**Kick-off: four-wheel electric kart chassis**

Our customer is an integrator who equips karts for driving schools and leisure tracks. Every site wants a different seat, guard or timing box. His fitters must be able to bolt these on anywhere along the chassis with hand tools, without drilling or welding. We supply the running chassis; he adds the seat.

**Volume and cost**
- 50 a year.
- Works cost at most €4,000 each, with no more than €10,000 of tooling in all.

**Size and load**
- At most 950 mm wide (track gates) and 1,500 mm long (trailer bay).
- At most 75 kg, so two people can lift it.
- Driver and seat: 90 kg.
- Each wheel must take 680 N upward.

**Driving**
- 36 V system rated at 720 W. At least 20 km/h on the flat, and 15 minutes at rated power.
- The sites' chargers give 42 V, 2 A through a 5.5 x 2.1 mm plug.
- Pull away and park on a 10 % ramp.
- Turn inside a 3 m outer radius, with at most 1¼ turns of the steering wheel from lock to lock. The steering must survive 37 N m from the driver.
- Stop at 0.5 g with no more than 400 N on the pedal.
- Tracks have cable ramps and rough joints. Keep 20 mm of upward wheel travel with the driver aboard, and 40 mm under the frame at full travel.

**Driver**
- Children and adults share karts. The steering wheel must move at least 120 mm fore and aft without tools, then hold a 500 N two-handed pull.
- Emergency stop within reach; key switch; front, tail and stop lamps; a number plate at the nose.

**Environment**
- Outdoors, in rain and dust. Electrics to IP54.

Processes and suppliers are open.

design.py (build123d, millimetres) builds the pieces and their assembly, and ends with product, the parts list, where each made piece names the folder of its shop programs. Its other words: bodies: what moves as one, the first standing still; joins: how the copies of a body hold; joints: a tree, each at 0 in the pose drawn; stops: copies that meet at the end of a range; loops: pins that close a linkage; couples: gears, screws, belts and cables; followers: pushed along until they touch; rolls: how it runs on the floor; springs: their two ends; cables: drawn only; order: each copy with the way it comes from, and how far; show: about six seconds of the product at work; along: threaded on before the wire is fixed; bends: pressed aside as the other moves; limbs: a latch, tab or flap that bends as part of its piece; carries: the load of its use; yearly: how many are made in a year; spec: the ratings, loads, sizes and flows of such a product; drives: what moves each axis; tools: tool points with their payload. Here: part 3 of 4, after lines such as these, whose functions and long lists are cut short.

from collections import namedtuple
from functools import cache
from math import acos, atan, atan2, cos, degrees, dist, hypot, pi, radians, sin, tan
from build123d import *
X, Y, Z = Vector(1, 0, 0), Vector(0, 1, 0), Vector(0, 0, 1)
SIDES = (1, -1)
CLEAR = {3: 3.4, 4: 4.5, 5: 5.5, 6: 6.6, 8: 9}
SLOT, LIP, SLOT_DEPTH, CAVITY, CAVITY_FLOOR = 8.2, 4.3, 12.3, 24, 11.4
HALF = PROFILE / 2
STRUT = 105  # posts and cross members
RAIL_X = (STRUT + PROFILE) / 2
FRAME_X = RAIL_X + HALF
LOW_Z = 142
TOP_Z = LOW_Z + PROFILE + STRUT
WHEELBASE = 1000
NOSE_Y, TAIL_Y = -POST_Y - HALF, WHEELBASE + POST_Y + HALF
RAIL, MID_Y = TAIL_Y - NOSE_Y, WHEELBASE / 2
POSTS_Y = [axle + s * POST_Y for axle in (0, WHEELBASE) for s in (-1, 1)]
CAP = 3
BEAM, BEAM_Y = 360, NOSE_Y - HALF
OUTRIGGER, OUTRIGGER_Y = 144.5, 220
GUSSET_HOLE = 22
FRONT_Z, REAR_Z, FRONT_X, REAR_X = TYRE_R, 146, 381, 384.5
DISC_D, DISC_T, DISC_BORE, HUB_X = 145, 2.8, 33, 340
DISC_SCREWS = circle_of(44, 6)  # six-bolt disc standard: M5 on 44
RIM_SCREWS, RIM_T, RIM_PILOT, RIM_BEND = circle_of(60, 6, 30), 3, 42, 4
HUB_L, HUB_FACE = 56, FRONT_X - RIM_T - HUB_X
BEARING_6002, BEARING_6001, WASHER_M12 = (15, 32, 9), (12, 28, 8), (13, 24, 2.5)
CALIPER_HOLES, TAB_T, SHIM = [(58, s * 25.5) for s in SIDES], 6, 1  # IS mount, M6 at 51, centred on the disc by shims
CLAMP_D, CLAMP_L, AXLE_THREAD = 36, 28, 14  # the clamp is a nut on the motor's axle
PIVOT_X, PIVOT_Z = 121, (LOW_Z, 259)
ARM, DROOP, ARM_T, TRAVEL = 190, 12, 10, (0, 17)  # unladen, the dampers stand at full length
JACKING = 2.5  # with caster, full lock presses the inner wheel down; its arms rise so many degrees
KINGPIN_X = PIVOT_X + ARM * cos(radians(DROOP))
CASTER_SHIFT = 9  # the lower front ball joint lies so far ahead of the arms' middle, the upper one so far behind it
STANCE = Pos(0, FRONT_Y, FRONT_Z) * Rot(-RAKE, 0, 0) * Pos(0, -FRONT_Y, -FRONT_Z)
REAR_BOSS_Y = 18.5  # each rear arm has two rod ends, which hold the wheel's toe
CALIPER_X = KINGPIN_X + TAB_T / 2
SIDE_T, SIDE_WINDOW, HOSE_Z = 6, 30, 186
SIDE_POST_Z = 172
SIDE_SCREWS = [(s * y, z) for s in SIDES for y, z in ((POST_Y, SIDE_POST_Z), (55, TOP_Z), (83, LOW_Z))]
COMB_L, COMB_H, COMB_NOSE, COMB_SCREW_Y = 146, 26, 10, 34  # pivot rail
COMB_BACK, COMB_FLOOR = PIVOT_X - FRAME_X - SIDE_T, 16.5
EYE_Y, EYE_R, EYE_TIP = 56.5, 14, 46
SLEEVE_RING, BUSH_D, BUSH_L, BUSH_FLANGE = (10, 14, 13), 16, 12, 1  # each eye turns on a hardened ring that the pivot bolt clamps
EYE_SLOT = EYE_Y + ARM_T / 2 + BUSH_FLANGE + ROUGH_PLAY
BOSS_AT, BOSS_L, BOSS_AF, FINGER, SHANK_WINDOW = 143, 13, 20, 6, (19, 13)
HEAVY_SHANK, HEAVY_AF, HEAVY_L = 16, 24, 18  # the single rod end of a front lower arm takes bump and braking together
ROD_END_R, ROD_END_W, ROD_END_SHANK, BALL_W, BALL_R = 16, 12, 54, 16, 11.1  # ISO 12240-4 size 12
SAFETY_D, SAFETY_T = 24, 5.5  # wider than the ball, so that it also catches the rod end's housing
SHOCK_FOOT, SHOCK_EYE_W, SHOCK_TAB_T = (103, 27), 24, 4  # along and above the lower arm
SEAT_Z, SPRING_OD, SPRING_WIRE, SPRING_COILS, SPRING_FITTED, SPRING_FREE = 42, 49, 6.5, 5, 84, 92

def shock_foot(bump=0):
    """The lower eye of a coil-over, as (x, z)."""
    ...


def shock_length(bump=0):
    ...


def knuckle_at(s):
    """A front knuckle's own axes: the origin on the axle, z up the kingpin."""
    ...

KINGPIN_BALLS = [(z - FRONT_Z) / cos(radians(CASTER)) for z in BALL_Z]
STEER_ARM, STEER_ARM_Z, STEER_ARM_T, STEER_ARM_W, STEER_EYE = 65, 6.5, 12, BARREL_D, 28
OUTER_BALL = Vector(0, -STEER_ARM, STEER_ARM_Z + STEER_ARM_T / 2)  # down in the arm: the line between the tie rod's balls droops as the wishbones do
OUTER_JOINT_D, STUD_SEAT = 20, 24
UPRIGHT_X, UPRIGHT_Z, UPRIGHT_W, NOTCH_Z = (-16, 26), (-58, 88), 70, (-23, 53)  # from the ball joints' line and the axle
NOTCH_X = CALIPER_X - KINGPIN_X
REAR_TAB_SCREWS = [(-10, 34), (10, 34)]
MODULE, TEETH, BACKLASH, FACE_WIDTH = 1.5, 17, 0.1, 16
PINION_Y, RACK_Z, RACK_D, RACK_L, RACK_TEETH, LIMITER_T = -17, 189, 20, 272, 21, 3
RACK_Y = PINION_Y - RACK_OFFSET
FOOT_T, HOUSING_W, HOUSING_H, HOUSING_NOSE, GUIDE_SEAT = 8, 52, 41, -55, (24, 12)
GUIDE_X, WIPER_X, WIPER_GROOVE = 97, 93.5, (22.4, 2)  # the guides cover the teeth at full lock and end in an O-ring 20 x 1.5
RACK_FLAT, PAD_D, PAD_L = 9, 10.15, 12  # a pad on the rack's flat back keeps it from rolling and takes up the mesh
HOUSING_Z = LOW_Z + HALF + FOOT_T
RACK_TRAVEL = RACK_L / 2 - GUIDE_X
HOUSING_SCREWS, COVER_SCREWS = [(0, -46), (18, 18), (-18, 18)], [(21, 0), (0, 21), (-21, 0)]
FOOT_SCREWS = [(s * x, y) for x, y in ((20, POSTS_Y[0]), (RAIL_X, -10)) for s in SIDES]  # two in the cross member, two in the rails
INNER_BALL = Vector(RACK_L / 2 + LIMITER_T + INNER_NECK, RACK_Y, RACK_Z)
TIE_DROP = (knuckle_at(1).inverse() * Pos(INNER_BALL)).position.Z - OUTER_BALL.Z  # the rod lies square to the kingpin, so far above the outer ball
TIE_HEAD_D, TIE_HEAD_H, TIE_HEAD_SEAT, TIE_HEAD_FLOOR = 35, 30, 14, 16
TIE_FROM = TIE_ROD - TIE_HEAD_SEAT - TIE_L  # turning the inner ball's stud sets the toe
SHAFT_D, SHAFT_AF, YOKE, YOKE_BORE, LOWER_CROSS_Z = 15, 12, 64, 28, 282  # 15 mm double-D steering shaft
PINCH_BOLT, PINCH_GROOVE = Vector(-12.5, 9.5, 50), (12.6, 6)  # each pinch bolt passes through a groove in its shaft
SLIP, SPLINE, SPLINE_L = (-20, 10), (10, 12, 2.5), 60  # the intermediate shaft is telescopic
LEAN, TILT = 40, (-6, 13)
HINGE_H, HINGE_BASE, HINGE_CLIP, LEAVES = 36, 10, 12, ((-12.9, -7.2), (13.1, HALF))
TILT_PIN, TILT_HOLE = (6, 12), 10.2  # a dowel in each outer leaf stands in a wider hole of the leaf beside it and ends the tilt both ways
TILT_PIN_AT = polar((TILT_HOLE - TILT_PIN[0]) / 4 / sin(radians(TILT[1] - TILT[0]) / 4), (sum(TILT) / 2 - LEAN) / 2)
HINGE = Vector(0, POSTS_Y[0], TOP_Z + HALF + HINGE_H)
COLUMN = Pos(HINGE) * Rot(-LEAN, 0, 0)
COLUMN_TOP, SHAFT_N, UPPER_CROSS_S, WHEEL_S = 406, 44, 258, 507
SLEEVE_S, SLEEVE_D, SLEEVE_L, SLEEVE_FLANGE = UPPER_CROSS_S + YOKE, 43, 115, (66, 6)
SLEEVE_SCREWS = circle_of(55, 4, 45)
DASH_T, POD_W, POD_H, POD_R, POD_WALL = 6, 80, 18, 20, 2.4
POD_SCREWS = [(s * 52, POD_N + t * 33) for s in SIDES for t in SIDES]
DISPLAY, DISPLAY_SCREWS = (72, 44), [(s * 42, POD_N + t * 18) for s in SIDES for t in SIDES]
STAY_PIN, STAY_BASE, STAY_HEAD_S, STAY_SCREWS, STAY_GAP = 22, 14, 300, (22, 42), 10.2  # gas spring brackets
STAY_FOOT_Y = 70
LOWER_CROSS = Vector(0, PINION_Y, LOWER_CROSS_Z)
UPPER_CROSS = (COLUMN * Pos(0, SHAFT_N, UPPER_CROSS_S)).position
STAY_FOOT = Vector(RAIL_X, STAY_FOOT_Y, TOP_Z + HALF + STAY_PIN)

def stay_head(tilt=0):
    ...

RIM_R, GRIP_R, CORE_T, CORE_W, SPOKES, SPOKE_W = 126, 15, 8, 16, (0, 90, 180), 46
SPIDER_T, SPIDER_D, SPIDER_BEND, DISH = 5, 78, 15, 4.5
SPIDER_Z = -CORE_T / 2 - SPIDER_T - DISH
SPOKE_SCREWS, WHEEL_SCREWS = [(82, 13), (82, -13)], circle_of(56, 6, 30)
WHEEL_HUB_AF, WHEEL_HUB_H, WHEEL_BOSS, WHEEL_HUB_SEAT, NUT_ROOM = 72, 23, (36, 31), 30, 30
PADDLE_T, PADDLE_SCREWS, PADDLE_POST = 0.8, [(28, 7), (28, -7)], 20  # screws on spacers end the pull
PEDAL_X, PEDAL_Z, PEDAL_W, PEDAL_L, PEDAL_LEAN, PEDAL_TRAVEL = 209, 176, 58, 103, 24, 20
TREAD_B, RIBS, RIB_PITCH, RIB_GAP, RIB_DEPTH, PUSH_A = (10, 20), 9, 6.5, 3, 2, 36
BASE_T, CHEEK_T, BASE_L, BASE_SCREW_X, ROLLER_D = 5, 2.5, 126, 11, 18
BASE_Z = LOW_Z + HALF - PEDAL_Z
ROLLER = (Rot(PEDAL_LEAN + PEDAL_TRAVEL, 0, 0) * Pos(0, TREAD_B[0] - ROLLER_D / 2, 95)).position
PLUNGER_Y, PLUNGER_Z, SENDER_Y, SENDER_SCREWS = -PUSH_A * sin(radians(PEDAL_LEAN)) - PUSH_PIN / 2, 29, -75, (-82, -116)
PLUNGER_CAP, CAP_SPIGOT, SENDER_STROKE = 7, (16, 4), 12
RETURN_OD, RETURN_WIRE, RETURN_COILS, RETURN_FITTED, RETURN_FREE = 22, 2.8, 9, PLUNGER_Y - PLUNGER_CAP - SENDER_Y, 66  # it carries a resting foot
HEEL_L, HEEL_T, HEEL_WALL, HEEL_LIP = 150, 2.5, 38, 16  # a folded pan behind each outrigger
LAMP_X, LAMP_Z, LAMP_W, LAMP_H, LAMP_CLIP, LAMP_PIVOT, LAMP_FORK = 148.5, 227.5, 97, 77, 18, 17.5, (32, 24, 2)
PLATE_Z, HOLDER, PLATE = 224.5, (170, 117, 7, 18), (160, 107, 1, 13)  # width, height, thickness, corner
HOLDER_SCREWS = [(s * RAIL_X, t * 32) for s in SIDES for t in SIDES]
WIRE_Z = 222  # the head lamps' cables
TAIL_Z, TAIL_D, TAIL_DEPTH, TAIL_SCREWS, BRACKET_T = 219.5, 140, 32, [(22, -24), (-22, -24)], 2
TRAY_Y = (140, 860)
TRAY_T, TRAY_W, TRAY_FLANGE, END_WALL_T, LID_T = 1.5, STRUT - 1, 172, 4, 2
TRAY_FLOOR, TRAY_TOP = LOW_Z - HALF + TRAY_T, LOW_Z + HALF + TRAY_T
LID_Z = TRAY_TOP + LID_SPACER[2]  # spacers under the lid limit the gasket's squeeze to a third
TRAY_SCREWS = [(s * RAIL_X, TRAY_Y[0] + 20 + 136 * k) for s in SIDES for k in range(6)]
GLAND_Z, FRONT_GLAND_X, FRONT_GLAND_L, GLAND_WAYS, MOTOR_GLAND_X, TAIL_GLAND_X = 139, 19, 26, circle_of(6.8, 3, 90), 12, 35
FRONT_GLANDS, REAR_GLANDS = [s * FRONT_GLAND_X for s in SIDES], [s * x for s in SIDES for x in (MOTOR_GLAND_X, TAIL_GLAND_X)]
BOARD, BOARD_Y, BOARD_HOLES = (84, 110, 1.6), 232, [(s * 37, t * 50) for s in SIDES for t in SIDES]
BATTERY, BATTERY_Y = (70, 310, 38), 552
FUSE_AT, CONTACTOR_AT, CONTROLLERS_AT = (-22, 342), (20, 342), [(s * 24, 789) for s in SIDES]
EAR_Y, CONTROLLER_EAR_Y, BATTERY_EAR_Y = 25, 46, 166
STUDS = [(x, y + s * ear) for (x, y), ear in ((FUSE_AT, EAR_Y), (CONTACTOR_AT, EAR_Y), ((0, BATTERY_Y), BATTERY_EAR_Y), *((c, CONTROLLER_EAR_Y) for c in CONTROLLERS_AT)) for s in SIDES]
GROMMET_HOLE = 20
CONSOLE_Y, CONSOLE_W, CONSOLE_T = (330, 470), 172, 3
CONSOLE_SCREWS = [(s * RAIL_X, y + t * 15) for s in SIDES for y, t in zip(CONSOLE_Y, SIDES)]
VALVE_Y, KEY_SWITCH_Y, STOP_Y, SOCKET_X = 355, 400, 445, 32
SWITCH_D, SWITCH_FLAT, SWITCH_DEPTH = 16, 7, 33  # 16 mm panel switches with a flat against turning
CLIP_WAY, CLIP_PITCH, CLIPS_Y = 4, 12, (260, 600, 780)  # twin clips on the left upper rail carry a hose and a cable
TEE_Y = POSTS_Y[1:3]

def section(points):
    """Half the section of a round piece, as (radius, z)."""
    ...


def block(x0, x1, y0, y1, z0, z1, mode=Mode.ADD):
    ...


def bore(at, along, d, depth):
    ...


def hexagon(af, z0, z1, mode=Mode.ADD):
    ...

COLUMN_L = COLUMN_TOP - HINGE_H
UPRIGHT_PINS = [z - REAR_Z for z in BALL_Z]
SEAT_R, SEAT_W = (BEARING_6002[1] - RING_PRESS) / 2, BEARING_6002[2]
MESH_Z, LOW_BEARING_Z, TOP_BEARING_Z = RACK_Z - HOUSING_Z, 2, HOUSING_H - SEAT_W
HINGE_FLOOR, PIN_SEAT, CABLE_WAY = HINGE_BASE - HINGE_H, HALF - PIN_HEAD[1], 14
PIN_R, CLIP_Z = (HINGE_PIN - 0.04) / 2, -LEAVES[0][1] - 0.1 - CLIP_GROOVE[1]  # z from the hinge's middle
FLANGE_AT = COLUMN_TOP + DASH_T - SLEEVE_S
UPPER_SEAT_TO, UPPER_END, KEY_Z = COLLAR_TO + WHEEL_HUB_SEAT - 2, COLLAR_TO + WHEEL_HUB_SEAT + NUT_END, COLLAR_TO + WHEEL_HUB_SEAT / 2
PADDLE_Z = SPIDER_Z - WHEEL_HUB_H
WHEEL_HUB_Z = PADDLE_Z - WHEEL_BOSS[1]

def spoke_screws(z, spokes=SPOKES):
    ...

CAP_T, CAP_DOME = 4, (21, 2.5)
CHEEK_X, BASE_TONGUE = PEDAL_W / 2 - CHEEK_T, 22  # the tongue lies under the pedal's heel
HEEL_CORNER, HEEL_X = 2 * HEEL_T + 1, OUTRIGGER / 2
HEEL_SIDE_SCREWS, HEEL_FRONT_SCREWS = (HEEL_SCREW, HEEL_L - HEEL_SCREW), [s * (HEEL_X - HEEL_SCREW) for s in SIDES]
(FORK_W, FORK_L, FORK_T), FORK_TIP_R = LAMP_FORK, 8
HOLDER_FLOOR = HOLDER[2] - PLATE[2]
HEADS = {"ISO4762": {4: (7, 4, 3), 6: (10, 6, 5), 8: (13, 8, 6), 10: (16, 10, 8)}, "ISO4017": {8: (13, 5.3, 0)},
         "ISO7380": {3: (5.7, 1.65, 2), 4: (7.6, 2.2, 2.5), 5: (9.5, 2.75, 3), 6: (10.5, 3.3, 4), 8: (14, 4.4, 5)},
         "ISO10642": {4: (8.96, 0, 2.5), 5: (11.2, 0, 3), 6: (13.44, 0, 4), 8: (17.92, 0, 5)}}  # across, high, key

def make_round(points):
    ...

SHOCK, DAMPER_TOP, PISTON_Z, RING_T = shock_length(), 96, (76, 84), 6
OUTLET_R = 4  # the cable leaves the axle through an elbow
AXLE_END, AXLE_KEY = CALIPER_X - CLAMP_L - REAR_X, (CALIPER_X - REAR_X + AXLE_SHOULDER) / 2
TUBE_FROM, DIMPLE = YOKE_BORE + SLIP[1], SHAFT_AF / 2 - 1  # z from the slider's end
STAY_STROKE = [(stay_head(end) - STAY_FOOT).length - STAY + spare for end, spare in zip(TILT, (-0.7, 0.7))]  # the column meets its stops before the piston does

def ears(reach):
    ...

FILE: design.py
def make_battery():
    with BuildPart() as part:
        Box(*BATTERY, align=(Align.CENTER, Align.CENTER, Align.MIN))
        fillet(part.edges().filter_by(Axis.Y), 4)
        ears(BATTERY_EAR_Y)
    return part.part


def make_charging_socket():
    """z = 0 is the panel's face; its cap is on."""
    return make_round([(0, -13), (3.25, -13), (3.25, -8), (4, -8), (4, 0), (5.5, 0), (5.5, 3), (4.5, 4), (0, 4)])


def make_grommet():
    r = GROMMET_HOLE / 2
    return make_round([(r - 2, -1.5), (r + 2.5, -1.5), (r + 2.5, 0), (r, 0), (r, SIDE_T), (r + 2.5, SIDE_T), (r + 2.5, SIDE_T + 1.5), (r - 2, SIDE_T + 1.5)])


GLAND_THREAD, GLAND_SEAL = 8, (1.2, 1)  # the sealing washer under each gland, free and squeezed


def make_gland(m, af, length, ways):
    """z = 0 is the face that bears on its washer; ways are the holes (x, y, d) of its seal."""
    cap = 0.56 * af
    with BuildPart() as part:
        revolve(section([(0, -GLAND_THREAD), (m / 2, -GLAND_THREAD), (m / 2, 5.5), (cap, 5.5), (cap, length - 6), (m / 2, length), (0, length)]), Axis.Z)
        hexagon(af, 0, 3.5)
        for x, y, d in ways:
            bore((x, y, length), -Z, d, length + GLAND_THREAD)
    return part.part


def make_hose_clip():
    with BuildPart() as part:
        extrude(section([(-11, 0), (11, 0), (11, 6.5, 2), (-11, 6.5, 2)]), 8, both=True)
        for s in SIDES:
            bore((s * CLIP_PITCH / 2, -8, CLIP_WAY), Y, 5.2, 16)
    return part.part


def make_manifold():
    """The tee of one axle's brake circuit."""
    with BuildPart() as part:
        block(-30, 30, -10, 10, 0, 14)
        bore((0, 0, 0), Z, CLEAR[6], 14)
        bore((0, 0, 6), Z, 12, 14)
    return part.part


# ---------------------------------------------------------------- where each copy sits, and in what order it goes on

# Every screw and stud that goes into a tapped hole or a slot nut is set with thread locker.
places, bodies, order = {}, {"frame": []}, []
joins, joints, loops, stops, springs, followers, drives, wheels = [], [], [], [], [], [], [], []
SCREW_NAMES = {"ISO4762": "Cap screw", "ISO7380": "Button screw", "ISO10642": "Countersunk screw", "ISO4017": "Hexagon screw"}
HANDS = {1: "left", -1: "right"}  # the driver's


def seat(at, z=Z, x=None):
    return Location(Plane(Vector(at), z_dir=z, x_dir=x))


def axis_of(place, v=Z):
    return (place * Pos(v)).position - place.position


def point(at):
    return [round(v, 4) for v in (STANCE * Pos(at)).position]


def way(v):
    return [round(c, 7) for c in axis_of(STANCE, Vector(v).normalized())]


def copy_of(piece, place, body="frame"):
    places.setdefault(piece, []).append(place)
    name = f"{piece}-{len(places[piece])}"
    bodies.setdefault(body, []).append(name)
    return name


def put(steps, names, out=None, travel=30, **words):
    steps.append({"put": list(names), **({"from": way(out), "travel": travel} if out is not None else {}), **words})
    return names


def fit(steps, piece, spots, body="frame", out=None, travel=30):
    """Copies that go on from the side 'out', or each along its own z."""
    names, by_way = [copy_of(piece, spot, body) for spot in spots], {}
    for name, spot in zip(names, spots):
        by_way.setdefault(tuple(round(c, 6) for c in (axis_of(spot) if out is None else out)), []).append(name)
    for direction, alike in by_way.items():
        put(steps, alike, direction, travel)
    return names


def screws(steps, standard, m, length, spots, body="frame", travel=0):
    return fit(steps, f"{SCREW_NAMES[standard]} M{m}x{length}", spots, body, travel=travel or length + 1)


def lock_nuts(steps, m, spots, body="frame", travel=20):
    return fit(steps, f"Lock nut M{m}", spots, body, travel=travel)


def slot_nuts(steps, spots, face, run, travel, m=6):
    return fit(steps, f"Slot nut M{m}", [seat(at, face, run.cross(face)) for at in spots], bodies_of(steps), run, travel)


def bodies_of(steps):
    first = steps[0]["put"][0]
    return next(body for body, names in bodies.items() if first in names)


def begin(*parts):
    """A group that is built aside; its first step holds these (piece, place, body)."""
    steps = []
    return steps, *put(steps, [copy_of(*part) for part in parts])


def bring(steps, name, group, out, travel):
    order.append({"group": name, "steps": group})
    put(steps, ["@" + name], out, travel)


def joint(name, kind, on, moves, at, axis, **words):
    joints.append({"name": name, "type": kind, "on": on, "moves": moves, "at": point(at), "axis": way(axis), **words})


def at_rest(but=None):
    """Tilt, steering and front springs share their linkage; while one moves, the others stay."""
    return {name: 0 for name in ("column tilt", "steering", "front left suspension", "front right suspension") if name != but}


def loop(a, b, at, axis, **words):
    loops.append({"between": [a, b], "at": point(at), "axis": way(axis), **words})


def bearing(steps, number, place, inner_body, outer_body, out, travel=15):
    return put(steps, [copy_of(f"Bearing {number} inner ring", place, inner_body), copy_of(f"Bearing {number} outer ring", place, outer_body)], out, travel)


def strut(name, place, nuts, out, travel, steps=order, body="frame"):
    """A post or cross member: the heads of its two screws slide along the slots of the profiles that it joins."""
    group, _ = begin(("Frame strut", place, body))
    for spots, face in nuts:
        slot_nuts(group, spots, face, axis_of(place), STRUT)
    screws(group, "ISO7380", 8, 25, [place * seat(Z * s * (STRUT / 2 + LIP), Z * s) for s in SIDES], body)
    bring(steps, name, group, out, travel)


def from_end(y):
    """Which end of the rails a piece slides in from, and how far."""
    return (-Y, y - NOSE_Y + 30) if y < MID_Y else (Y, TAIL_Y - y + 30)


# Frame
LOW_TOP, TOP_TOP = LOW_Z + HALF, TOP_Z + HALF
put(order, [copy_of("Lower rail", seat((s * RAIL_X, MID_Y, LOW_Z), Y, X)) for s in SIDES])
slot_nuts(order, [(x, y, LOW_TOP) for x, y in TRAY_SCREWS], Z, -Y, WHEELBASE)
CROSS_NUTS = dict(zip(POSTS_Y, ([x for x, _ in FOOT_SCREWS[:2]], [0], [0], [x for x, _ in TAIL_SCREWS])))
for k in (1, 0, 2, 3):
    y = POSTS_Y[k]
    if k == 0:
        slot_nuts(order, [(*at, LOW_TOP) for at in FOOT_SCREWS[2:]], Z, -Y, 100)
    strut(f"lower cross member {k + 1}", seat((0, y, LOW_Z), X, Y), [([(x, y, LOW_TOP) for x in CROSS_NUTS[y]], Z)], *from_end(y))
    for s in SIDES:
        nuts = [([(s * FRAME_X, y, SIDE_POST_Z)], X * s)]
        if k == 0:
            nuts.append(([(x, NOSE_Y, PLATE_Z + z) for x, z in HOLDER_SCREWS if x * s > 0], -Y))
        strut(f"{HANDS[s]} post {k + 1}", Pos(s * RAIL_X, y, (LOW_Z + TOP_Z) / 2), nuts, *from_end(y))
fit(order, "Brake manifold", [Pos(0, y, LOW_TOP) for y in TEE_Y])
screws(order, "ISO7380", 6, 16, [Pos(0, y, LOW_TOP + 6) for y in TEE_Y])
for s in SIDES:  # a bracket on each side holds the outrigger against the pedal's twist; the rear one stands in the heel plate
    ahead, behind = (Vector(s * FRAME_X, OUTRIGGER_Y + t * HALF, LOW_Z) for t in (-1, 1))
    in_rail, in_outrigger = [behind + Y * y for y in HEEL_SIDE_SCREWS], [behind + X * s * (HEEL_X + x) for x in HEEL_FRONT_SCREWS[::-1]]
    slot_nuts(order, in_rail, X * s, -Y, 500)
    group, outrigger = begin(("Outrigger", seat((s * (FRAME_X + OUTRIGGER / 2), OUTRIGGER_Y, LOW_Z), X * s, Y)))
    slot_nuts(group, in_outrigger, Y, X * s, OUTRIGGER)
    slot_nuts(group, [ahead + X * s * GUSSET_HOLE], -Y, X * s, OUTRIGGER)
    slot_nuts(group, [(s * PEDAL_X + t * BASE_SCREW_X, OUTRIGGER_Y, LOW_TOP) for t in SIDES], Z, X * s, 60)
    screws(group, "ISO7380", 8, 25, [seat((s * (FRAME_X - LIP), OUTRIGGER_Y, LOW_Z), -X * s)])
    joins.append([*fit(group, "End cap", [seat((s * (FRAME_X + OUTRIGGER), OUTRIGGER_Y, LOW_Z), X * s, Y)]), outrigger, "press"])
    bring(order, f"{HANDS[s]} outrigger", group, *from_end(OUTRIGGER_Y))
    slot_nuts(order, [ahead - Y * GUSSET_HOLE], X * s, -Y, 300)
    fit(order, "Heel plate", [Pos(behind + (s * HEEL_X, 0, -HALF))], out=X * s + Y)
    for t, corner in ((1, behind + (s * HEEL_T, HEEL_T, 0)), (-1, ahead)):
        fit(order, "Corner bracket", [seat(corner, Z * s * t, X * s)], out=X * s + Y * t)
        screws(order, "ISO7380", 6, 16, [seat(corner + (s * 5, t * GUSSET_HOLE, 0), X * s), seat(corner + (s * GUSSET_HOLE, t * 5, 0), Y * t)])
    screws(order, "ISO7380", 6, 12, [seat(in_rail[1] + X * s * HEEL_T, X * s), seat(in_outrigger[1] + Y * HEEL_T, Y)])
    for axle_y in (0, WHEELBASE):
        slot_nuts(order, [(s * FRAME_X, axle_y + y, z) for y, z in (*SIDE_SCREWS, (0, LOW_Z)) if z == LOW_Z], X * s, from_end(axle_y)[0], -2 * NOSE_Y)

# Electrics tray
group, tray = begin(("Tray", Location()))
front_wall, rear_wall = [seat((0, y, 0), -Y, X) for y in (TRAY_Y[0] + END_WALL_T, TRAY_Y[1])]
joins += [[*fit(group, piece, [wall], out=Z, travel=45), tray, "weld"] for piece, wall in (("Front gland plate", front_wall), ("Rear gland plate", rear_wall))]
for m, y, out, glands in ((20, TRAY_Y[0], -Y, FRONT_GLANDS), (12, TRAY_Y[1], Y, REAR_GLANDS)):
    spots = [seat((x, y, GLAND_Z), out, -X * out.Y) for x in glands]
    fit(group, f"Gland seal M{m}", spots, travel=10)
    fit(group, f"Gland M{m}", [spot * Pos(0, 0, GLAND_SEAL[1]) for spot in spots], travel=10)
    fit(group, f"Gland nut M{m}", [spot * seat(-Z * END_WALL_T, -Z, X) for spot in spots], travel=10)
joins += [[stud, tray, "press"] for stud in fit(group, "Stud M4", [Pos(x, y, TRAY_FLOOR - TRAY_T) for x, y in STUDS], out=-Z)]
joins += [[post, tray, "press"] for post in fit(group, "Standoff M3", [Pos(x, BOARD_Y + y, TRAY_FLOOR - TRAY_T) for x, y in BOARD_HOLES], out=-Z)]
BOARD_Z = TRAY_FLOOR - TRAY_T + 8
fit(group, "Control board", [Pos(0, BOARD_Y, BOARD_Z)], travel=50)
screws(group, "ISO7380", 3, 6, [Pos(x, BOARD_Y + y, BOARD_Z + BOARD[2]) for x, y in BOARD_HOLES])
for piece, spots in (("Fuse holder", [FUSE_AT]), ("Contactor", [CONTACTOR_AT]), ("Motor controller", CONTROLLERS_AT), ("Battery", [(0, BATTERY_Y)])):
    fit(group, piece, [Pos(x, y, TRAY_FLOOR) for x, y in spots], travel=50)
lock_nuts(group, 4, [Pos(x, y, TRAY_FLOOR + 2.5) for x, y in STUDS])
joins.append([*fit(group, "Lid gasket", [Pos(0, 0, TRAY_TOP)]), tray, "glue"])
bring(order, "tray", group, Z, 160)
fit(order, "Lid spacer", [Pos(x, y, TRAY_TOP) for x, y in TRAY_SCREWS])
fit(order, "Tray lid", [Pos(0, 0, LID_Z)], travel=120)
screws(order, "ISO7380", 6, 16, [Pos(x, y, LID_Z + LID_T) for x, y in TRAY_SCREWS])

# Steering gear
GEAR = Pos(0, PINION_Y, HOUSING_Z)
group, housing = begin(("Rack housing", GEAR))
guides = fit(group, "Rack guide", [seat((s * HOUSING_W / 2, RACK_Y, RACK_Z), X * s) for s in SIDES])
fit(group, "Wiper ring", [seat((s * WIPER_X, RACK_Y, RACK_Z), X * s) for s in SIDES], travel=10)
low_rings = bearing(group, 6001, GEAR * Pos(0, 0, LOW_BEARING_Z), "pinion", "frame", Z, 45)
(rack,) = fit(group, "Rack", [seat((0, RACK_Y, RACK_Z), X, Y)], "rack", travel=240)
(pinion,) = fit(group, "Pinion", [GEAR * Rot(0, 0, -90)], "pinion", travel=45)
top_rings = bearing(group, 6002, GEAR * Pos(0, 0, TOP_BEARING_Z), "pinion", "frame", Z, 55)
fit(group, "Pinion cover", [GEAR * Pos(0, 0, HOUSING_H)], travel=45)
screws(group, "ISO7380", 4, 10, [GEAR * Pos(x, y, HOUSING_H + 3) for x, y in COVER_SCREWS])
pad = seat((0, RACK_Y - RACK_FLAT - 0.03, RACK_Z), -Y)
fit(group, "Rack pad", [pad])
fit(group, "Set screw M12x20", [pad * Pos(0, 0, PAD_L + 20)], travel=21)
fit(group, "Thin nut M12", [seat((0, PINION_Y + HOUSING_NOSE, RACK_Z), -Y)], travel=10)
fit(group, "Rack foot", [GEAR * Pos(0, 0, -FOOT_T)], out=-Z)
screws(group, "ISO10642", 5, 16, [GEAR * seat((x, y, -FOOT_T), -Z) for x, y in HOUSING_SCREWS])
bring(order, "steering gear", group, Z, 170)
screws(order, "ISO7380", 6, 16, [Pos(x, y, HOUSING_Z) for x, y in FOOT_SCREWS])
joins += [[guide, housing, "press"] for guide in guides] + [[ring, on, "press"] for rings in (low_rings, top_rings) for ring, on in zip(rings, (pinion, housing))]

# Upper rails
upper_rails = fit(order, "Upper rail", [seat((s * RAIL_X, MID_Y, TOP_Z), Y, X) for s in SIDES], out=Y, travel=RAIL + 20)
for s in SIDES:
    slot_nuts(order, [(s * FRAME_X, axle + y, z) for axle in (0, WHEELBASE) for y, z in SIDE_SCREWS if z == TOP_Z], X * s, -Y, RAIL)
slot_nuts(order, [(x, y, TOP_TOP) for x, y in CONSOLE_SCREWS], Z, -Y, 580)
slot_nuts(order, [(RAIL_X, STAY_FOOT_Y - y, TOP_TOP) for y in STAY_SCREWS], Z, -Y, 160, 8)
slot_nuts(order, [(s * RAIL_X, HINGE.Y, TOP_TOP) for s in SIDES], Z, -Y, 40, 8)
for k in (1, 0, 2, 3):
    strut(f"upper cross member {k + 1}", seat((0, POSTS_Y[k], TOP_Z), X, Y), [], *from_end(POSTS_Y[k]))
for s, rail in zip(SIDES, upper_rails):
    joins += [[cap, rail, "press"] for cap in fit(order, "End cap", [seat((s * RAIL_X, MID_Y + t * (RAIL / 2 - CAP), TOP_Z), Y * t, X) for t in SIDES])]
HOSE_X, CLIP_HOSE_Z, CLIP_CABLE_Z = STRUT / 2 - CLIP_WAY, TOP_Z + CLIP_PITCH / 2, TOP_Z - CLIP_PITCH / 2
joins += [[clip, upper_rails[0], "glue"] for clip in fit(order, "Hose clip", [seat((STRUT / 2, y, TOP_Z), -X, Z) for y in CLIPS_Y])]

# Console
CONSOLE_TOP = TOP_TOP + CONSOLE_T
group, _ = begin(("Console", Pos(0, 0, TOP_TOP)))
for piece, y in (("Key switch", KEY_SWITCH_Y), ("Stop button", STOP_Y)):
    fit(group, piece, [Pos(0, y, CONSOLE_TOP)], travel=SWITCH_DEPTH + 1)
    fit(group, "Switch nut", [seat((0, y, TOP_TOP), -Z, X)], travel=SWITCH_DEPTH)
fit(group, "Charging socket", [Pos(SOCKET_X, STOP_Y, CONSOLE_TOP)])
fit(group, "Socket nut", [seat((SOCKET_X, STOP_Y, TOP_TOP), -Z, Y)], travel=15)
fit(group, "Brake valve", [Pos(0, VALVE_Y, TOP_TOP)], out=-Z)
fit(group, "Switch nut", [Pos(0, VALVE_Y, CONSOLE_TOP)], travel=20)
bring(order, "console", group, Z, 40)
screws(order, "ISO7380", 6, 12, [Pos(x, y, CONSOLE_TOP) for x, y in CONSOLE_SCREWS])


def wishbone(name, piece, place, bosses, pin, carrier, tabs):
    """An arm, welded (TIG), bushed and given its rod ends, whose balls have their bores along 'pin'; it returns the group's steps."""
    lug, end, nut, reach = ("Heavy boss", "Heavy rod end", "Thin nut M16", HEAVY_L) if piece == "Lower wishbone" else ("Arm boss", "Rod end", "Jam nut M12", BOSS_L)
    group, plate = begin((piece, place * Rot(180 * (bosses[0] < 0), 0, 0), name))
    out = axis_of(place, X)
    eyes = fit(group, "Arm eye", [place * seat(Y * t * EYE_Y, -Y, X) for t in SIDES], name, -out, 40)
    welded = eyes + fit(group, lug, [place * seat((BOSS_AT, y, 0), X, Z) for y in bosses], name)
    if tabs:
        welded += fit(group, "Shock tab", [place * seat((SHOCK_FOOT[0], y, SHOCK_FOOT[1]), -Y, X) for y in (SHOCK_EYE_W / 2 + 0.1 + SHOCK_TAB_T, -SHOCK_EYE_W / 2 - 0.1)], name, axis_of(place))
    bushes = fit(group, "Arm bush", [place * seat(Y * t * (EYE_Y + ARM_T / 2), Y * t) for t in SIDES], name)
    joins.extend([[part, plate, "weld"] for part in welded] + [[bush, eye, "press"] for bush, eye in zip(bushes, eyes)])
    fit(group, "Pivot sleeve", [place * seat(Y * t * (EYE_SLOT - SLEEVE_RING[2] - 0.02), Y * t) for t in SIDES], travel=15)
    for k, y in enumerate(bosses, 1):
        ball = (place * Pos(ARM, y, 0)).position
        head, *_ = begin((end, seat(ball, pin - out * pin.dot(out), out), name), (f"{end} ball", seat(ball, pin), carrier))
        fit(head, nut, [place * seat((BOSS_AT + reach, y, 0), X, Z)], name, -out)
        bring(group, f"{name} end {k}", head, out, reach + 12)
    return group


def pivot_bolt(place, outward):
    screws(order, "ISO4762", 10, 160, [seat(place.position + outward * COMB_L / 2, outward)])
    lock_nuts(order, 10, [seat(place.position - outward * COMB_L / 2, -outward)])


def coil_over(name, corner):
    foot, head = (corner * Pos(shock_foot()[0], 0, shock_foot()[1])).position, (corner * Pos(PIVOT_X, 0, PIVOT_Z[1])).position
    place = seat(foot, head - foot, Y.cross(head - foot))
    group, damper, rod = begin(("Damper body", place, f"{name} damper"), ("Damper rod", place, f"{name} damper rod"))
    (spring,) = fit(group, "Road spring", [place * Pos(0, 0, SEAT_Z)], "frame", foot - head, 140)
    fit(group, "Preload ring", [place * Pos(0, 0, SEAT_Z)], f"{name} damper", foot - head, 60)
    fit(group, "Set screw M3x10", [place * seat((0, 24, SEAT_Z - RING_T / 2), Y)], f"{name} damper", travel=12)
    bring(order, f"{name} coil-over", group, foot - head, 50)
    joint(f"{name} damper eye", "hinge", f"{name} lower arm", f"{name} damper", foot, Y)
    joint(f"{name} damper stroke", "slide", f"{name} damper", f"{name} damper rod", foot, head - foot, range=[shock_length(end) - SHOCK for end in TRAVEL[::-1]])
    loop(f"{name} damper rod", "frame", head, Y)
    ends = [point((place * Pos(0, 0, z)).position) for z in (SEAT_Z, SEAT_Z + SPRING_FITTED)]
    springs.append({"copy": spring, "from": [f"{name} damper", ends[0]], "to": [f"{name} damper rod", ends[1]]})
    stops.extend({"joint": f"{name} suspension", "at": end, "between": [rod, damper]} for end in TRAVEL)
    return foot


def front_knuckle(name, s, arms, tab):
    """The welded knuckle with its arms and tie rod; it returns the group's steps."""
    place, body, rod = knuckle_at(s), f"{name} knuckle", f"{name} tie rod"
    up, back = axis_of(place), axis_of(place, Y)
    group, kingpin = begin(("Kingpin", place, body))
    welded = fit(group, "Spindle", [seat(place.position, X * s)], body)
    (steering_arm,) = fit(group, "Steering arm", [place * seat(Z * STEER_ARM_Z, Z, -Y)], body, -back)
    welded += [steering_arm, *fit(group, "Front caliper tab", [tab], body, back)]
    outer = place * Pos(OUTER_BALL)
    housing, _ = put(group, [copy_of("Outer joint", outer, body), copy_of("Outer joint ball", outer, rod)], -up, 70)
    joins.extend([[part, kingpin, "weld"] for part in welded] + [[housing, steering_arm, "press"]])

    inner = Vector(s * INNER_BALL.X, RACK_Y, RACK_Z)
    run = ((outer * Pos(0, 0, TIE_DROP)).position - inner).normalized()
    along = seat(inner, run, up)
    link, head = begin(("Tie rod head", seat((outer * Pos(0, 0, STUD_SEAT)).position, up, -run), rod))
    joins.append([*fit(link, "Tie rod", [along * Pos(0, 0, TIE_FROM)], rod, -run), head, "weld"])
    end, *_ = begin(("Inner joint", seat(inner, X * s), "rack"), ("Inner joint ball", along, rod))
    fit(end, "Thin nut M12", [along * seat(Z * TIE_FROM, -Z, X)], rod, run)
    bring(link, f"{name} inner joint", end, -run, 25)
    bring(group, rod, link, up, 32)
    lock_nuts(group, 10, [outer * Pos(0, 0, STUD_SEAT + TIE_HEAD_FLOOR)], rod)
    joint(rod, "ball", "rack", rod, inner, run)
    loop(rod, body, outer.position, up, type="ball")

    for (level, arm), z, t in zip(arms.items(), KINGPIN_BALLS, (-1, 1)):
        bring(group, f"{name} {level} arm", wishbone(f"{name} {level} arm", "Wishbone" if t > 0 else "Lower wishbone", arm, [s * t * CASTER_SHIFT], up, body, t < 0), up * t, 30)
        washer = place * seat(Z * (z + t * BALL_W / 2), Z * t)
        fit(group, "Safety washer", [washer], body, travel=10)
        screws(group, "ISO10642", 8, 16, [washer * Pos(0, 0, SAFETY_T)], body)
    return group


def rear_upright(name, s, arms, tab):
    """The upright, pinned to its arms; it returns the group's steps."""
    place, body = Pos(s * KINGPIN_X, WHEELBASE, REAR_Z) * Rot(0, 0, 90 - 90 * s), f"{name} upright"
    group, upright = begin(("Rear upright", place, body))
    fit(group, "Rear caliper tab", [tab], body, -X * s)
    screws(group, "ISO7380", 8, 20, [place * seat((NOTCH_X - TAB_T, y, z), -X) for y, z in REAR_TAB_SCREWS], body)
    for (level, arm), z in zip(arms.items(), UPRIGHT_PINS):
        bring(group, f"{name} {level} arm", wishbone(f"{name} {level} arm", "Rear wishbone", arm, [t * REAR_BOSS_Y for t in SIDES], Y, body, level == "lower"), -X * s, 40)
        balls = [copy for copy in bodies[body] if copy.startswith("Rod end ball")][-2:]
        (pin,) = fit(group, "Upright pin", [place * seat((0, -UPRIGHT_W / 2, z), Y)], body, travel=UPRIGHT_W + 5)
        joins.extend([pin, held, "press"] for held in (upright, *balls))
        fit(group, "Set screw M5x20", [place * seat((UPRIGHT_X[1], 0, z), X)], body, travel=21)
    return group


def disc(group, axle, body):
    fit(group, "Brake disc", [axle(HUB_X - DISC_T)], body, axis_of(axle(0), -Z), 70)
    screws(group, "ISO7380", 5, 12, [axle(HUB_X - DISC_T) * seat((x, y, 0), -Z) for x, y in DISC_SCREWS], body)


def front_wheel(name, axle):
    body, knuckle, out = f"{name} wheel", f"{name} knuckle", axis_of(axle(0))
    group, hub = begin(("Front hub", axle(HUB_X), body))
    rings = [bearing(group, 6002, axle(HUB_X), knuckle, body, -out)]
    fit(group, "Bearing spacer", [axle(HUB_X + SEAT_W)], knuckle, travel=HUB_L)
    rings.append(bearing(group, 6002, axle(HUB_X + HUB_L - SEAT_W), knuckle, body, out))
    halves = fit(group, "Rim half", [axle(FRONT_X) * Rot(180, 0, 0)], body, out, 50)
    (tyre,) = fit(group, "Tyre", [axle(FRONT_X)], body, travel=70)
    halves += fit(group, "Rim half", [axle(FRONT_X)], body, travel=40)
    screws(group, "ISO7380", 6, 16, [axle(FRONT_X + RIM_T) * Pos(x, y, 0) for x, y in RIM_SCREWS], body)
    disc(group, axle, body)
    bring(order, body, group, out, 90)
    fit(order, "Washer M12", [axle(HUB_X + HUB_L)], knuckle)
    lock_nuts(order, 12, [axle(HUB_X + HUB_L + WASHER_M12[2])], knuckle)
    joins.extend([[outer, hub, "press"] for _, outer in rings] + [[tyre, half, "press"] for half in halves])
    joint(body, "hinge", knuckle, body, axle(FRONT_X).position, X)
    wheels.append([body, tyre])


def rear_wheel(name, axle):
    body, upright, out = f"{name} wheel", f"{name} upright", axis_of(axle(0))
    keyed = seat(axle(REAR_X).position, out, Z)
    group, stator, rotor = begin(("Hub motor stator", keyed, upright), ("Hub motor rotor", axle(REAR_X), body))
    (tyre,) = fit(group, "Tyre", [axle(REAR_X)], body, travel=80)
    disc(group, axle, body)
    fit(group, "Key", [keyed * Pos(0, 0, AXLE_KEY)], upright, Z, 8)
    bring(order, body, group, out, 70)
    (clamp,) = fit(order, "Axle clamp", [seat(axle(CALIPER_X - CLAMP_L).position, out, Z * out.X)], upright, -out, CLAMP_L + 2 * OUTLET_R + 1)
    joins.extend([[tyre, rotor, "press"], [clamp, stator, "clamp"]])
    joint(body, "hinge", upright, body, axle(REAR_X).position, X)
    wheels.append([body, tyre])
    drives.append({"joint": body, "by": [stator, rotor], "rated": 6.8, "peak": 22, "speed": 2916})  # 350 W at 24 km/h; the peak is that of 35 A


# The four corners
axles, limiters = [], []
for axle_y, end_name, inward in ((0, "front", Y), (WHEELBASE, "rear", -Y)):
    for s in SIDES:
        name, front = f"{end_name} {HANDS[s]}", axle_y == 0
        corner = Pos(0, axle_y, 0) * Rot(0, 0, 90 - 90 * s)
        plate = corner * seat(X * FRAME_X, X, Y)
        group, side_plate = begin(("Side plate", plate))
        joins.append([*fit(group, "Side grommet", [plate * Pos(0, HOSE_Z, 0)]), side_plate, "snap"])
        if front:
            joins.append([*fit(group, "Hose clip", [plate * seat((0, WIRE_Z - 6, SIDE_T), Z, Y)]), side_plate, "glue"])  # for the lamp's cable
        fit(group, "Pivot rail", [corner * Pos(PIVOT_X, 0, z) for z in PIVOT_Z], out=X * s)
        screws(group, "ISO10642", 6, 16, [plate * seat((t * COMB_SCREW_Y, z, 0), -Z) for t in SIDES for z in PIVOT_Z])
        bring(order, f"{name} side plate", group, X * s, 50)
        screws(order, "ISO10642", 6, 16, [plate * Pos(y, z, SIDE_T) for y, z in SIDE_SCREWS])

        carrier = f"{name} knuckle" if front else f"{name} upright"
        arms = {level: corner * Pos(PIVOT_X, 0, z) * Rot(0, DROOP, 0) for level, z in zip(("lower", "upper"), PIVOT_Z)}
        lower, upper = arms.values()
        screws(order, "ISO7380", 6, 20, [seat(lower.position - X * s * COMB_FLOOR, X * s)])
        fit(order, "Pivot spacer", [seat(lower.position - Y * SHOCK_EYE_W / 2, Y)], out=X * s)
        hub = knuckle_at(s) if front else Pos(s * KINGPIN_X, axle_y, REAR_Z)
        toward, hinge = axis_of(hub, inward), axis_of(hub, Z if front else Y)
        balls = [(hub * Pos(0, 0, z)).position for z in (KINGPIN_BALLS if front else UPRIGHT_PINS)]
        axle = lambda x, s=s, c=hub.position, toward=toward: seat((s * x, c.Y, c.Z), X * s, toward)
        others = {"after": at_rest(f"{name} suspension")} if front else {}
        joint(f"{name} suspension", "hinge", "frame", f"{name} lower arm", lower.position, -Y * s, range=list(TRAVEL), holds_by="load", **others)
        joint(f"{name} upper arm", "hinge", "frame", f"{name} upper arm", upper.position, -Y * s)
        joint(f"{name} kingpin" if front else f"{name} upright", "ball" if front else "hinge", f"{name} lower arm", carrier, balls[0], hinge)
        loop(carrier, f"{name} upper arm", balls[1], hinge, **({"type": "ball"} if front else {}))

        foot = coil_over(name, corner)
        if front:
            limiters += fit(order, "Rack limiter", [seat((s * RACK_L / 2, RACK_Y, RACK_Z), X * s)], "rack", travel=10)
        tab = hub * seat(-inward.cross(Z) * TAB_T / 2, inward.cross(Z), inward)
        bring(order, f"{name} corner", (front_knuckle if front else rear_upright)(name, s, arms, tab), X * s, 60)
        for arm in (upper, lower):
            pivot_bolt(arm, -inward)
        grip = SHOCK_EYE_W / 2 + 0.1 + SHOCK_TAB_T
        screws(order, "ISO4762", 8, 45, [seat(foot - inward * grip, -inward)], f"{name} lower arm")
        lock_nuts(order, 8, [seat(foot + inward * grip, inward)], f"{name} lower arm", 70)
        axles.append((name, axle, carrier, toward))

# Lamp beam, then the wheels
screws(order, "ISO7380", 8, 16, [seat((s * RAIL_X, NOSE_Y - LIP, LOW_Z), -Y) for s in SIDES])
group, beam = begin(("Lamp beam", seat((0, BEAM_Y, LOW_Z), X, Z)))
slot_nuts(group, [(s * LAMP_X, BEAM_Y, LOW_TOP) for s in SIDES], Z, X, BEAM, 8)
bring(order, "lamp beam", group, X, 280)
joins += [[cap, beam, "press"] for cap in fit(order, "End cap", [seat((s * BEAM / 2, BEAM_Y, LOW_Z), X * s, Y) for s in SIDES], travel=15)]
for name, axle, carrier, inward in axles:
    (front_wheel if name.startswith("front") else rear_wheel)(name, axle)
    fit(order, "Caliper", [axle(CALIPER_X + SHIM)], carrier, inward, 40)
    fit(order, "Caliper shim", [axle(CALIPER_X) * Pos(x, y, 0) for x, y in CALIPER_HOLES], carrier, inward, 20)
    screws(order, "ISO7380", 6, 16, [axle(CALIPER_X - TAB_T) * seat((x, y, 0), -Z) for x, y in CALIPER_HOLES], carrier)

# Column
UP, BEHIND, MID_WAY = axis_of(COLUMN), axis_of(COLUMN, Y), (UPPER_CROSS - LOWER_CROSS).normalized()
lower_pinch, upper_pinch = seat(LOWER_CROSS, -Z, X), COLUMN * Pos(0, SHAFT_N, UPPER_CROSS_S) * Rot(0, 0, 180)
lower_wide, upper_wide = seat(LOWER_CROSS, MID_WAY, X), seat(UPPER_CROSS, -MID_WAY, -X)
lower_joint = put(order, [copy_of("Pinch yoke", lower_pinch, "pinion"), copy_of("Joint cross", lower_pinch, "lower cross"), copy_of("Wide yoke", lower_wide, "sliding yoke")], Z, 120)
screws(order, "ISO4762", 6, 25, [lower_pinch * seat(PINCH_BOLT, -X)], "pinion")
telescope = lower_wide * Pos(0, 0, YOKE - YOKE_BORE)
put(order, [copy_of("Intermediate shaft", telescope, "intermediate shaft"), copy_of("Shaft slider", telescope, "sliding yoke")], MID_WAY, 40)
upper_joint = put(order, [copy_of("Pinch yoke", upper_pinch, "steering wheel"), copy_of("Joint cross", upper_pinch, "upper cross"), copy_of("Wide yoke", upper_wide, "intermediate shaft")], MID_WAY, 40)
for yoke, body in ((lower_wide, "sliding yoke"), (upper_wide, "intermediate shaft")):
    fit(order, "Set screw M6x8", [yoke * seat((0, DIMPLE + 8, PINCH_BOLT.Z), Y)], body, travel=10)
lower_halves = [Pos(HINGE + X * s * RAIL_X) for s in SIDES]
fixed_halves = fit(order, "Hinge half", lower_halves)
screws(order, "ISO7380", 8, 16, [Pos(HINGE + (s * RAIL_X, 0, HINGE_FLOOR - 4.5)) for s in SIDES])
fit(order, "Stay bracket", [seat((RAIL_X, STAY_FOOT_Y, TOP_TOP), Z, -X)])
screws(order, "ISO7380", 8, 25, [Pos(RAIL_X, STAY_FOOT_Y - y, TOP_TOP + STAY_BASE) for y in STAY_SCREWS])

group, *_ = begin(*[("Column profile", COLUMN * Pos(s * RAIL_X, 0, HINGE_H + COLUMN_L / 2), "column") for s in SIDES])
strut("column cross member", COLUMN * seat((0, 0, COLUMN_TOP - HALF), X, Y), [], UP, 50, group, "column")
stay_seat = COLUMN * seat((RAIL_X, HALF, STAY_HEAD_S), Y, -X)
slot_nuts(group, [(stay_seat * Pos(0, y, 0)).position for y in STAY_SCREWS], BEHIND, UP, 110, 8)
fit(group, "Stay bracket", [stay_seat], "column")
screws(group, "ISO7380", 8, 25, [stay_seat * Pos(0, y, STAY_BASE) for y in STAY_SCREWS], "column")
upper_halves = [COLUMN * Pos(s * RAIL_X, 0, 0) * Rot(0, 180, 0) for s in SIDES]
halves = fit(group, "Hinge half", upper_halves, "column")
screws(group, "ISO7380", 8, 20, [half * Pos(0, 0, HINGE_FLOOR - 4.5) for half in upper_halves], "column")
joins.append([*fit(group, "Cable bush", [upper_halves[1] * Pos(0, -CABLE_WAY, HINGE_FLOOR)], "column", travel=15), halves[1], "press"])
bring(order, "column", group, Z, 80)
for t, body, leaves, names in ((1, "frame", lower_halves, fixed_halves), (-1, "column", upper_halves, halves)):
    spots = [seat(HINGE + X * s * RAIL_X, X * t, Y) for s in SIDES]
    fit(order, "Hinge pin", spots, body, travel=18)
    fit(order, "E-clip", [spot * Pos(0, 0, CLIP_Z) for spot in spots], body, -Y)
    tilt_pins = fit(order, "Tilt stop pin", [leaf * seat((HALF - TILT_PIN[1], *TILT_PIN_AT), X) for leaf in leaves], body, travel=TILT_PIN[1] + 1)
    joins += [[pin, half, "press"] for pin, half in zip(tilt_pins, names)]
stay = seat(STAY_FOOT, stay_head() - STAY_FOOT, X)
stay_parts = put(order, [copy_of("Gas spring body", stay, "gas spring"), copy_of("Gas spring rod", stay, "gas spring rod")], Y + Z * 0.3, 60)
for at, body in ((STAY_FOOT, "frame"), (stay_head(), "column")):
    screws(order, "ISO7380", 6, 25, [seat(at - X * 9, -X)], body)
    lock_nuts(order, 6, [seat(at + X * 9, X)], body)

DASH, SLEEVE, WHEEL = COLUMN * Pos(0, 0, COLUMN_TOP), COLUMN * Pos(0, SHAFT_N, SLEEVE_S), COLUMN * Pos(0, SHAFT_N, WHEEL_S)
group, _ = begin(("Dash plate", DASH, "column"))
(sleeve,) = fit(group, "Steering sleeve", [SLEEVE], "column", travel=100)
screws(group, "ISO7380", 5, 12, [SLEEVE * Pos(x, y, FLANGE_AT + SLEEVE_FLANGE[1]) for x, y in SLEEVE_SCREWS], "column")
rings = [bearing(group, 6002, SLEEVE * Pos(0, 0, z), "steering wheel", "column", out) for z, out in ((0, -UP), (SLEEVE_L - SEAT_W, UP))]
(upper_shaft,) = fit(group, "Upper shaft", [SLEEVE], "steering wheel", travel=150)
fit(group, "Display", [DASH], "column", -UP)
screws(group, "ISO7380", 3, 12, [DASH * Pos(x, y, DASH_T) for x, y in DISPLAY_SCREWS], "column")
pod_steps, pod = begin(("Dash pod", DASH * Pos(0, 0, -POD_H), "column"))
joins += [[insert, pod, "press"] for insert in fit(pod_steps, "Insert M4", [DASH * Pos(x, y, 0) for x, y in POD_SCREWS], "column")]  # melted in
bring(group, "dash pod", pod_steps, -UP, 30)
screws(group, "ISO7380", 4, 12, [DASH * Pos(x, y, DASH_T) for x, y in POD_SCREWS], "column")
bring(order, "dash", group, UP, 130)
screws(order, "ISO7380", 8, 20, [DASH * Pos(s * RAIL_X, 0, DASH_T) for s in SIDES], "column")
joins += [[outer, sleeve, "press"] for _, outer in rings] + [[rings[1][0], upper_shaft, "press"], [lower_joint[0], pinion, "clamp"], [upper_joint[0], upper_shaft, "clamp"]]

body = "steering wheel"
screws(order, "ISO4762", 6, 25, [upper_pinch * seat(PINCH_BOLT, -X)], body)
fit(order, "Key", [SLEEVE * Pos(0, 0, KEY_Z)], body, X, 8)
group, wheel_hub = begin(("Wheel hub", WHEEL, body))
hands = [WHEEL * Rot(0, 0, a) for a in (0, 180)]
switches = [put(group, [copy_of("Paddle switch", hand, body), copy_of("Switch lever", hand, body)], axis_of(hand, X)) for hand in hands]
joins += [[switch, wheel_hub, "glue"] for switch, _ in switches]
paddles = fit(group, "Paddle", [hand * Pos(0, 0, PADDLE_Z - PADDLE_T) for hand in hands], body, -UP)
screws(group, "ISO7380", 4, 8, [hand * seat((x, y, PADDLE_Z - PADDLE_T), -Z) for hand in hands for x, y in PADDLE_SCREWS], body)
bring(order, "wheel hub", group, UP, 60)
fit(order, "Washer M12", [WHEEL * Pos(0, 0, WHEEL_HUB_Z + WHEEL_HUB_SEAT)], body)
lock_nuts(order, 12, [WHEEL * Pos(0, 0, WHEEL_HUB_Z + WHEEL_HUB_SEAT + WASHER_M12[2])], body, 30)
group, core = begin(("Wheel core", WHEEL, body))
(grip,) = put(group, [copy_of("Wheel grip", WHEEL, body)], in_place="poured")
fit(group, "Wheel spider", [WHEEL], body, -UP)
SPOKE_BACK = -CORE_T / 2 - SPIDER_T
screws(group, "ISO7380", 4, 12, [WHEEL * seat(p, -Z) for p in spoke_screws(SPOKE_BACK, SPOKES[1:2])], body)
fit(group, "Spacer", [WHEEL * seat(p, -Z) for p in spoke_screws(SPOKE_BACK, SPOKES[::2])], body)
paddle_stops = screws(group, "ISO4762", 4, 30, [WHEEL * seat(p, -Z) for p in spoke_screws(SPOKE_BACK - PADDLE_POST, SPOKES[::2])], body)
joins += [[grip, core, "overmould"]] + [[pad, core, "glue"] for pad in fit(group, "Keypad", [hand * Pos(0, 0, CORE_T / 2) for hand in hands], body)]
bring(order, "wheel rim", group, UP, 40)
fit(order, "Hub cap", [WHEEL * Pos(0, 0, SPIDER_Z + SPIDER_T)], body)
screws(order, "ISO10642", 4, 16, [WHEEL * Pos(x, y, SPIDER_Z + SPIDER_T + CAP_T) for x, y in WHEEL_SCREWS], body)

PINION_LOCK = RACK_TRAVEL / (MODULE * TEETH / 2)
LOCK = round(180 + degrees(atan(tan(PINION_LOCK) * UP.dot(MID_WAY) / MID_WAY.Z)), 2)  # at the wheel, through both universal joints
joint("column tilt", "hinge", "frame", "column", HINGE, X, range=list(TILT), after=at_rest("column tilt"), holds_by=stay_parts)
joint("gas spring eye", "hinge", "frame", "gas spring", STAY_FOOT, X)
joint("gas spring stroke", "slide", "gas spring", "gas spring rod", STAY_FOOT, axis_of(stay), range=list(STAY_STROKE))
loop("gas spring rod", "column", stay_head(), X)
joint("steering", "hinge", "column", "steering wheel", WHEEL.position, UP, range=[-LOCK, LOCK], holds_by="hand",
      after={**at_rest("steering"), **{f"front {hand} suspension": JACKING for hand in HANDS.values()}})
joint("upper cross", "hinge", "steering wheel", "upper cross", UPPER_CROSS, BEHIND)
joint("upper yoke", "hinge", "upper cross", "intermediate shaft", UPPER_CROSS, X)
joint("shaft slide", "slide", "intermediate shaft", "sliding yoke", LOWER_CROSS, MID_WAY, range=list(SLIP))
joint("lower cross", "hinge", "sliding yoke", "lower cross", LOWER_CROSS, X)
joint("pinion", "hinge", "frame", "pinion", LOWER_CROSS, Z)
for s in SIDES:
    loop("lower cross", "pinion", LOWER_CROSS + Y * s * 18, Y)
joint("rack", "slide", "frame", "rack", (0, RACK_Y, RACK_Z), X, range=[-RACK_TRAVEL, RACK_TRAVEL])
couples = [{"follows": "rack", "drive": "pinion", "ratio": radians(MODULE * TEETH / 2), "between": [rack, pinion]}]
PADDLE_ROOT, (STOP_D, STOP_H, _) = WHEEL_HUB_AF / 2 + 1, HEADS["ISO4762"][4]
PADDLE_PULL = round(degrees(atan((SPOKE_BACK - PADDLE_POST - STOP_H - PADDLE_Z) / (SPOKE_SCREWS[0][0] + 0.45 * STOP_D - PADDLE_ROOT))), 2)
limbs = [{"name": f"{HANDS[s]} paddle", "of": paddle, "box": [[PADDLE_ROOT, -50, -1], [110, 50, 2]], "at": point((hand * Pos(PADDLE_ROOT, 0, PADDLE_Z - PADDLE_T / 2)).position), "axis": way(axis_of(hand, -Y)), "range": [0, PADDLE_PULL]}
         for s, paddle, hand in zip(SIDES, paddles, hands)]
stops += [{"joint": "steering", "at": -s * LOCK, "between": [limiter, guide]} for s, limiter, guide in zip(SIDES, limiters, guides)]
stops += [{"joint": "column tilt", "at": end, "between": [tilt_pins[0], fixed_halves[0]]} for end in TILT]
stops += [{"joint": limb["name"], "at": PADDLE_PULL, "between": [limb["name"], screw]} for limb, screw in zip(limbs, paddle_stops[::2])]

# Pedals
for s, name, sender in ((1, "brake", "Master cylinder"), (-1, "throttle", "Throttle sensor")):
    base = Pos(s * PEDAL_X, OUTRIGGER_Y, PEDAL_Z)
    tread = base * Rot(PEDAL_LEAN, 0, 0)
    unit, *_ = begin((sender, base), (f"{sender} plunger", base, f"{name} plunger"))
    (spring,) = fit(unit, "Pedal spring", [base * seat((0, SENDER_Y, PLUNGER_Z), Y)])
    (cap,) = fit(unit, "Plunger cap", [base * seat((0, SENDER_Y + RETURN_FITTED, PLUNGER_Z), Y)], f"{name} plunger")
    group, channel = begin(("Pedal base", base * Pos(0, 0, BASE_Z)))
    joins += [[cheek, channel, "weld"] for cheek in fit(group, "Pedal cheek", [base * seat(X * x, X, Y) for x in (CHEEK_X, -PEDAL_W / 2)], out=Z)]
    bring(group, f"{name} sender", unit, Z, 90)
    screws(group, "ISO7380", 5, 12, [base * seat((0, y, BASE_Z), -Z) for y in SENDER_SCREWS])
    unit, roller = begin(("Pedal stop", base * seat(ROLLER, X)))
    fit(unit, "Pedal axle", [base * seat(ROLLER, X)], travel=PEDAL_W)
    bring(group, f"{name} roller", unit, Z, 30)
    bring(order, f"{name} base", group, Z, 30)
    screws(order, "ISO7380", 6, 16, [base * Pos(t * BASE_SCREW_X, 0, BASE_Z + BASE_T) for t in SIDES])
    group, pedal = begin(("Pedal", tread, f"{name} pedal"))
    (pin,) = fit(group, "Pedal pin", [tread * seat((-25, 0, PUSH_A), X)], f"{name} pedal", travel=55)
    fit(group, "Pedal axle", [base * seat(Vector(), X)], travel=PEDAL_W)
    bring(order, f"{name} pedal", group, axis_of(tread, Y), 60)
    screws(order, "ISO7380", 6, 12, [base * seat(p + X * t * PEDAL_W / 2, X * t) for p in (Vector(), ROLLER) for t in SIDES])
    joins.append([pin, pedal, "press"])
    joint(name, "hinge", "frame", f"{name} pedal", base.position, X, range=[0, PEDAL_TRAVEL], holds_by="hand")
    joint(f"{name} plunger", "slide", "frame", f"{name} plunger", base.position + (0, SENDER_Y, PLUNGER_Z), Y, range=[-SENDER_STROKE, 0.5])
    followers.append({"joint": f"{name} plunger", "between": [cap, pin], "toward": 1})
    stops += [{"joint": name, "at": 0, "between": [pedal, channel]}, {"joint": name, "at": PEDAL_TRAVEL, "between": [pedal, roller]}]
    springs.append({"copy": spring, "from": ["frame", point(base.position + (0, SENDER_Y, PLUNGER_Z))], "to": [f"{name} plunger", point(base.position + (0, SENDER_Y + RETURN_FITTED, PLUNGER_Z))]})

# Lamps and number plate
fit(order, "Lamp bracket", [Pos(s * LAMP_X, BEAM_Y, LOW_TOP) for s in SIDES])
screws(order, "ISO4017", 8, 12, [Pos(s * LAMP_X, BEAM_Y, LOW_TOP + FORK_T) for s in SIDES])
fit(order, "Head lamp", [Pos(s * LAMP_X, BEAM_Y, LAMP_Z) for s in SIDES], out=-Y, travel=50)
screws(order, "ISO7380", 6, 40, [seat((s * (LAMP_X - FORK_W / 2), BEAM_Y, LOW_TOP + LAMP_PIVOT), -X * s) for s in SIDES])
lock_nuts(order, 6, [seat((s * (LAMP_X + FORK_W / 2), BEAM_Y, LOW_TOP + LAMP_PIVOT), X * s) for s in SIDES])
NOSE = seat((0, NOSE_Y, PLATE_Z), -Y, X)
(holder,) = fit(order, "Plate holder", [NOSE], travel=50)
screws(order, "ISO10642", 6, 16, [NOSE * Pos(x, y, HOLDER_FLOOR) for x, y in HOLDER_SCREWS])
joins.append([*fit(order, "Number plate", [NOSE * Pos(0, 0, HOLDER_FLOOR)], travel=50), holder, "glue"])  # double-sided tape
TAIL = seat((0, TAIL_Y, TAIL_Z), Y, -X)
fit(order, "Tail bracket", [Pos(0, TAIL_Y - TAIL_DEPTH, LOW_TOP)], out=Y, travel=50)
screws(order, "ISO7380", 6, 12, [Pos(x, POSTS_Y[3], LOW_TOP + BRACKET_T) for x, _ in TAIL_SCREWS])
fit(order, "Tail lamp", [TAIL], travel=50)
screws(order, "ISO7380", 5, 10, [TAIL * seat((x, y, -TAIL_DEPTH - BRACKET_T), -Z) for x, y in TAIL_SCREWS], travel=200)

# ---------------------------------------------------------------- cables and hoses
# 36 V, 30 A: battery > 40 A fuse > contactor > two controllers (15 A each; 6 mm2) > hub motors (phases and Hall sensors in one cable).
# 42 V, 2 A: charging socket on the console > the charge port of the pack's protection board.
# 36 V, 2 A: fuse > board > key switch > 12 V converter and stop button. Behind the stop button: the contactor's coil, the 100 ohm precharge
# and both controllers' enable. The microcontroller closes the coil's MOSFET only with the controllers charged and the pedal at rest.
# 12 V, 1.5 A: converter on the board > two head lamps and the tail lamp through one MOSFET, the stop light through another.
# 5 V, 0.5 A: converter on the board > microcontroller, display, throttle sensor and brake switch; the board sets both controllers.
# At the board the leads end in JST PH plugs; those of the brake switch, the stop button and the coil in JST XH, which fits no PH socket.
# 3 V: each keypad's own cell; it reads its paddle switch and sends to the display.
# Brakes, from the left pedal: one circuit to the front tee, the other through the 8 bar limiter and parking valve to the rear tee.

cables = []
FRONT_PLUGS = {"right lamp": -28, "throttle": -19, "dash": -7, "stop": 9, "brake switch": 19.5, "left lamp": 28}  # x along the board's edges
REAR_PLUGS = {"tail lamp": -28, "right controller": -17, "left controller": -5, "supply": 8, "coil": 26}
PLUG_Z, OUTLET_X = BOARD_Z + BOARD[2] + 2.5, REAR_X + AXLE_END - OUTLET_R


def cable(d, colour, *legs):
    """Legs are (body, corner, corner, ...); every corner is rounded at 3.4 diameters."""
    path = [(body, Vector(corner)) for body, *corners in legs for corner in corners]
    runs = [(b - a).normalized() for (_, a), (_, b) in zip(path, path[1:])]
    through = [(*path[0], runs[0])]
    for (body, at), before, after in zip(path[1:], runs, runs[1:]):
        back = 3.4 * d * tan(radians(before.get_angle(after)) / 2)
        through += [(body, at - before * back, before), (body, at + after * back, after)]
    cables.append({"d": d, "finish": f"{colour} rubber", "through": [[body, point(at), way(run)] for body, at, run in (*through, (*path[-1], runs[-1]))]})


def on(place, *corners):
    return [(place * Pos(*corner)).position for corner in corners]


def from_front(plug, s, way, z):
    """From a plug at the board's front edge through one way of a gland (0 above, 1 inside, 2 outside), and up behind the cross member."""
    edge, x, level = BOARD_Y - BOARD[1] / 2, s * (FRONT_GLAND_X + GLAND_WAYS[way][0]), GLAND_Z + GLAND_WAYS[way][1]
    rise = TRAY_Y[0] - FRONT_GLAND_L - (17.5 if way else 14)
    return [(FRONT_PLUGS[plug], edge, PLUG_Z), (FRONT_PLUGS[plug], edge - 5, PLUG_Z), (x, TRAY_Y[0] + 13, level), (x, rise, level), (x, rise, z)]


def from_rear(plug, shift=0):
    return [(REAR_PLUGS[plug] + shift, BOARD_Y + BOARD[1] / 2 + run, PLUG_Z) for run in (0, 10)]


BATTERY_ENDS, BOX_ENDS = [BATTERY_Y + t * BATTERY[1] / 2 for t in (-1, 1)], [FUSE_AT[1] + t * 18 for t in (-1, 1)]
CONTROLLER_ENDS, REAR_RISE = [CONTROLLERS_AT[0][1] + t * 39 for t in (-1, 1)], TRAY_Y[1] + 43
cable(5, "red", ("frame", (-22, BATTERY_ENDS[0], 140), (-22, BOX_ENDS[1], 140)))
cable(5, "red", ("frame", (-20, BOX_ENDS[0], 142), (-20, 305, 142), (16, 305, 152), (16, BOX_ENDS[0], 152)))
cable(5, "red", ("frame", (30, BOX_ENDS[1], 142), (30, 369, 142), (43, 387, 142), (43, 719, 142), (36, 739, 142), (36, CONTROLLER_ENDS[0], 142)))
cable(5, "red", ("frame", (30, BOX_ENDS[1], 152), (30, 369, 152), (43, 387, 152), (43, 725, 152), (-12, 731, 152), (-12, CONTROLLER_ENDS[0], 143)))
for s in SIDES:
    cable(5, "black", ("frame", (s * 10, BATTERY_ENDS[1], 132), (s * 10, CONTROLLER_ENDS[0], 132)))
cable(2, "red", ("frame", *from_rear("supply", -1), (-13, 309, 130), (-13, BOX_ENDS[0], 130)))
cable(2, "black", ("frame", *from_rear("supply", 1), (-4, 315, PLUG_Z), (-4, BATTERY_ENDS[0], PLUG_Z)))
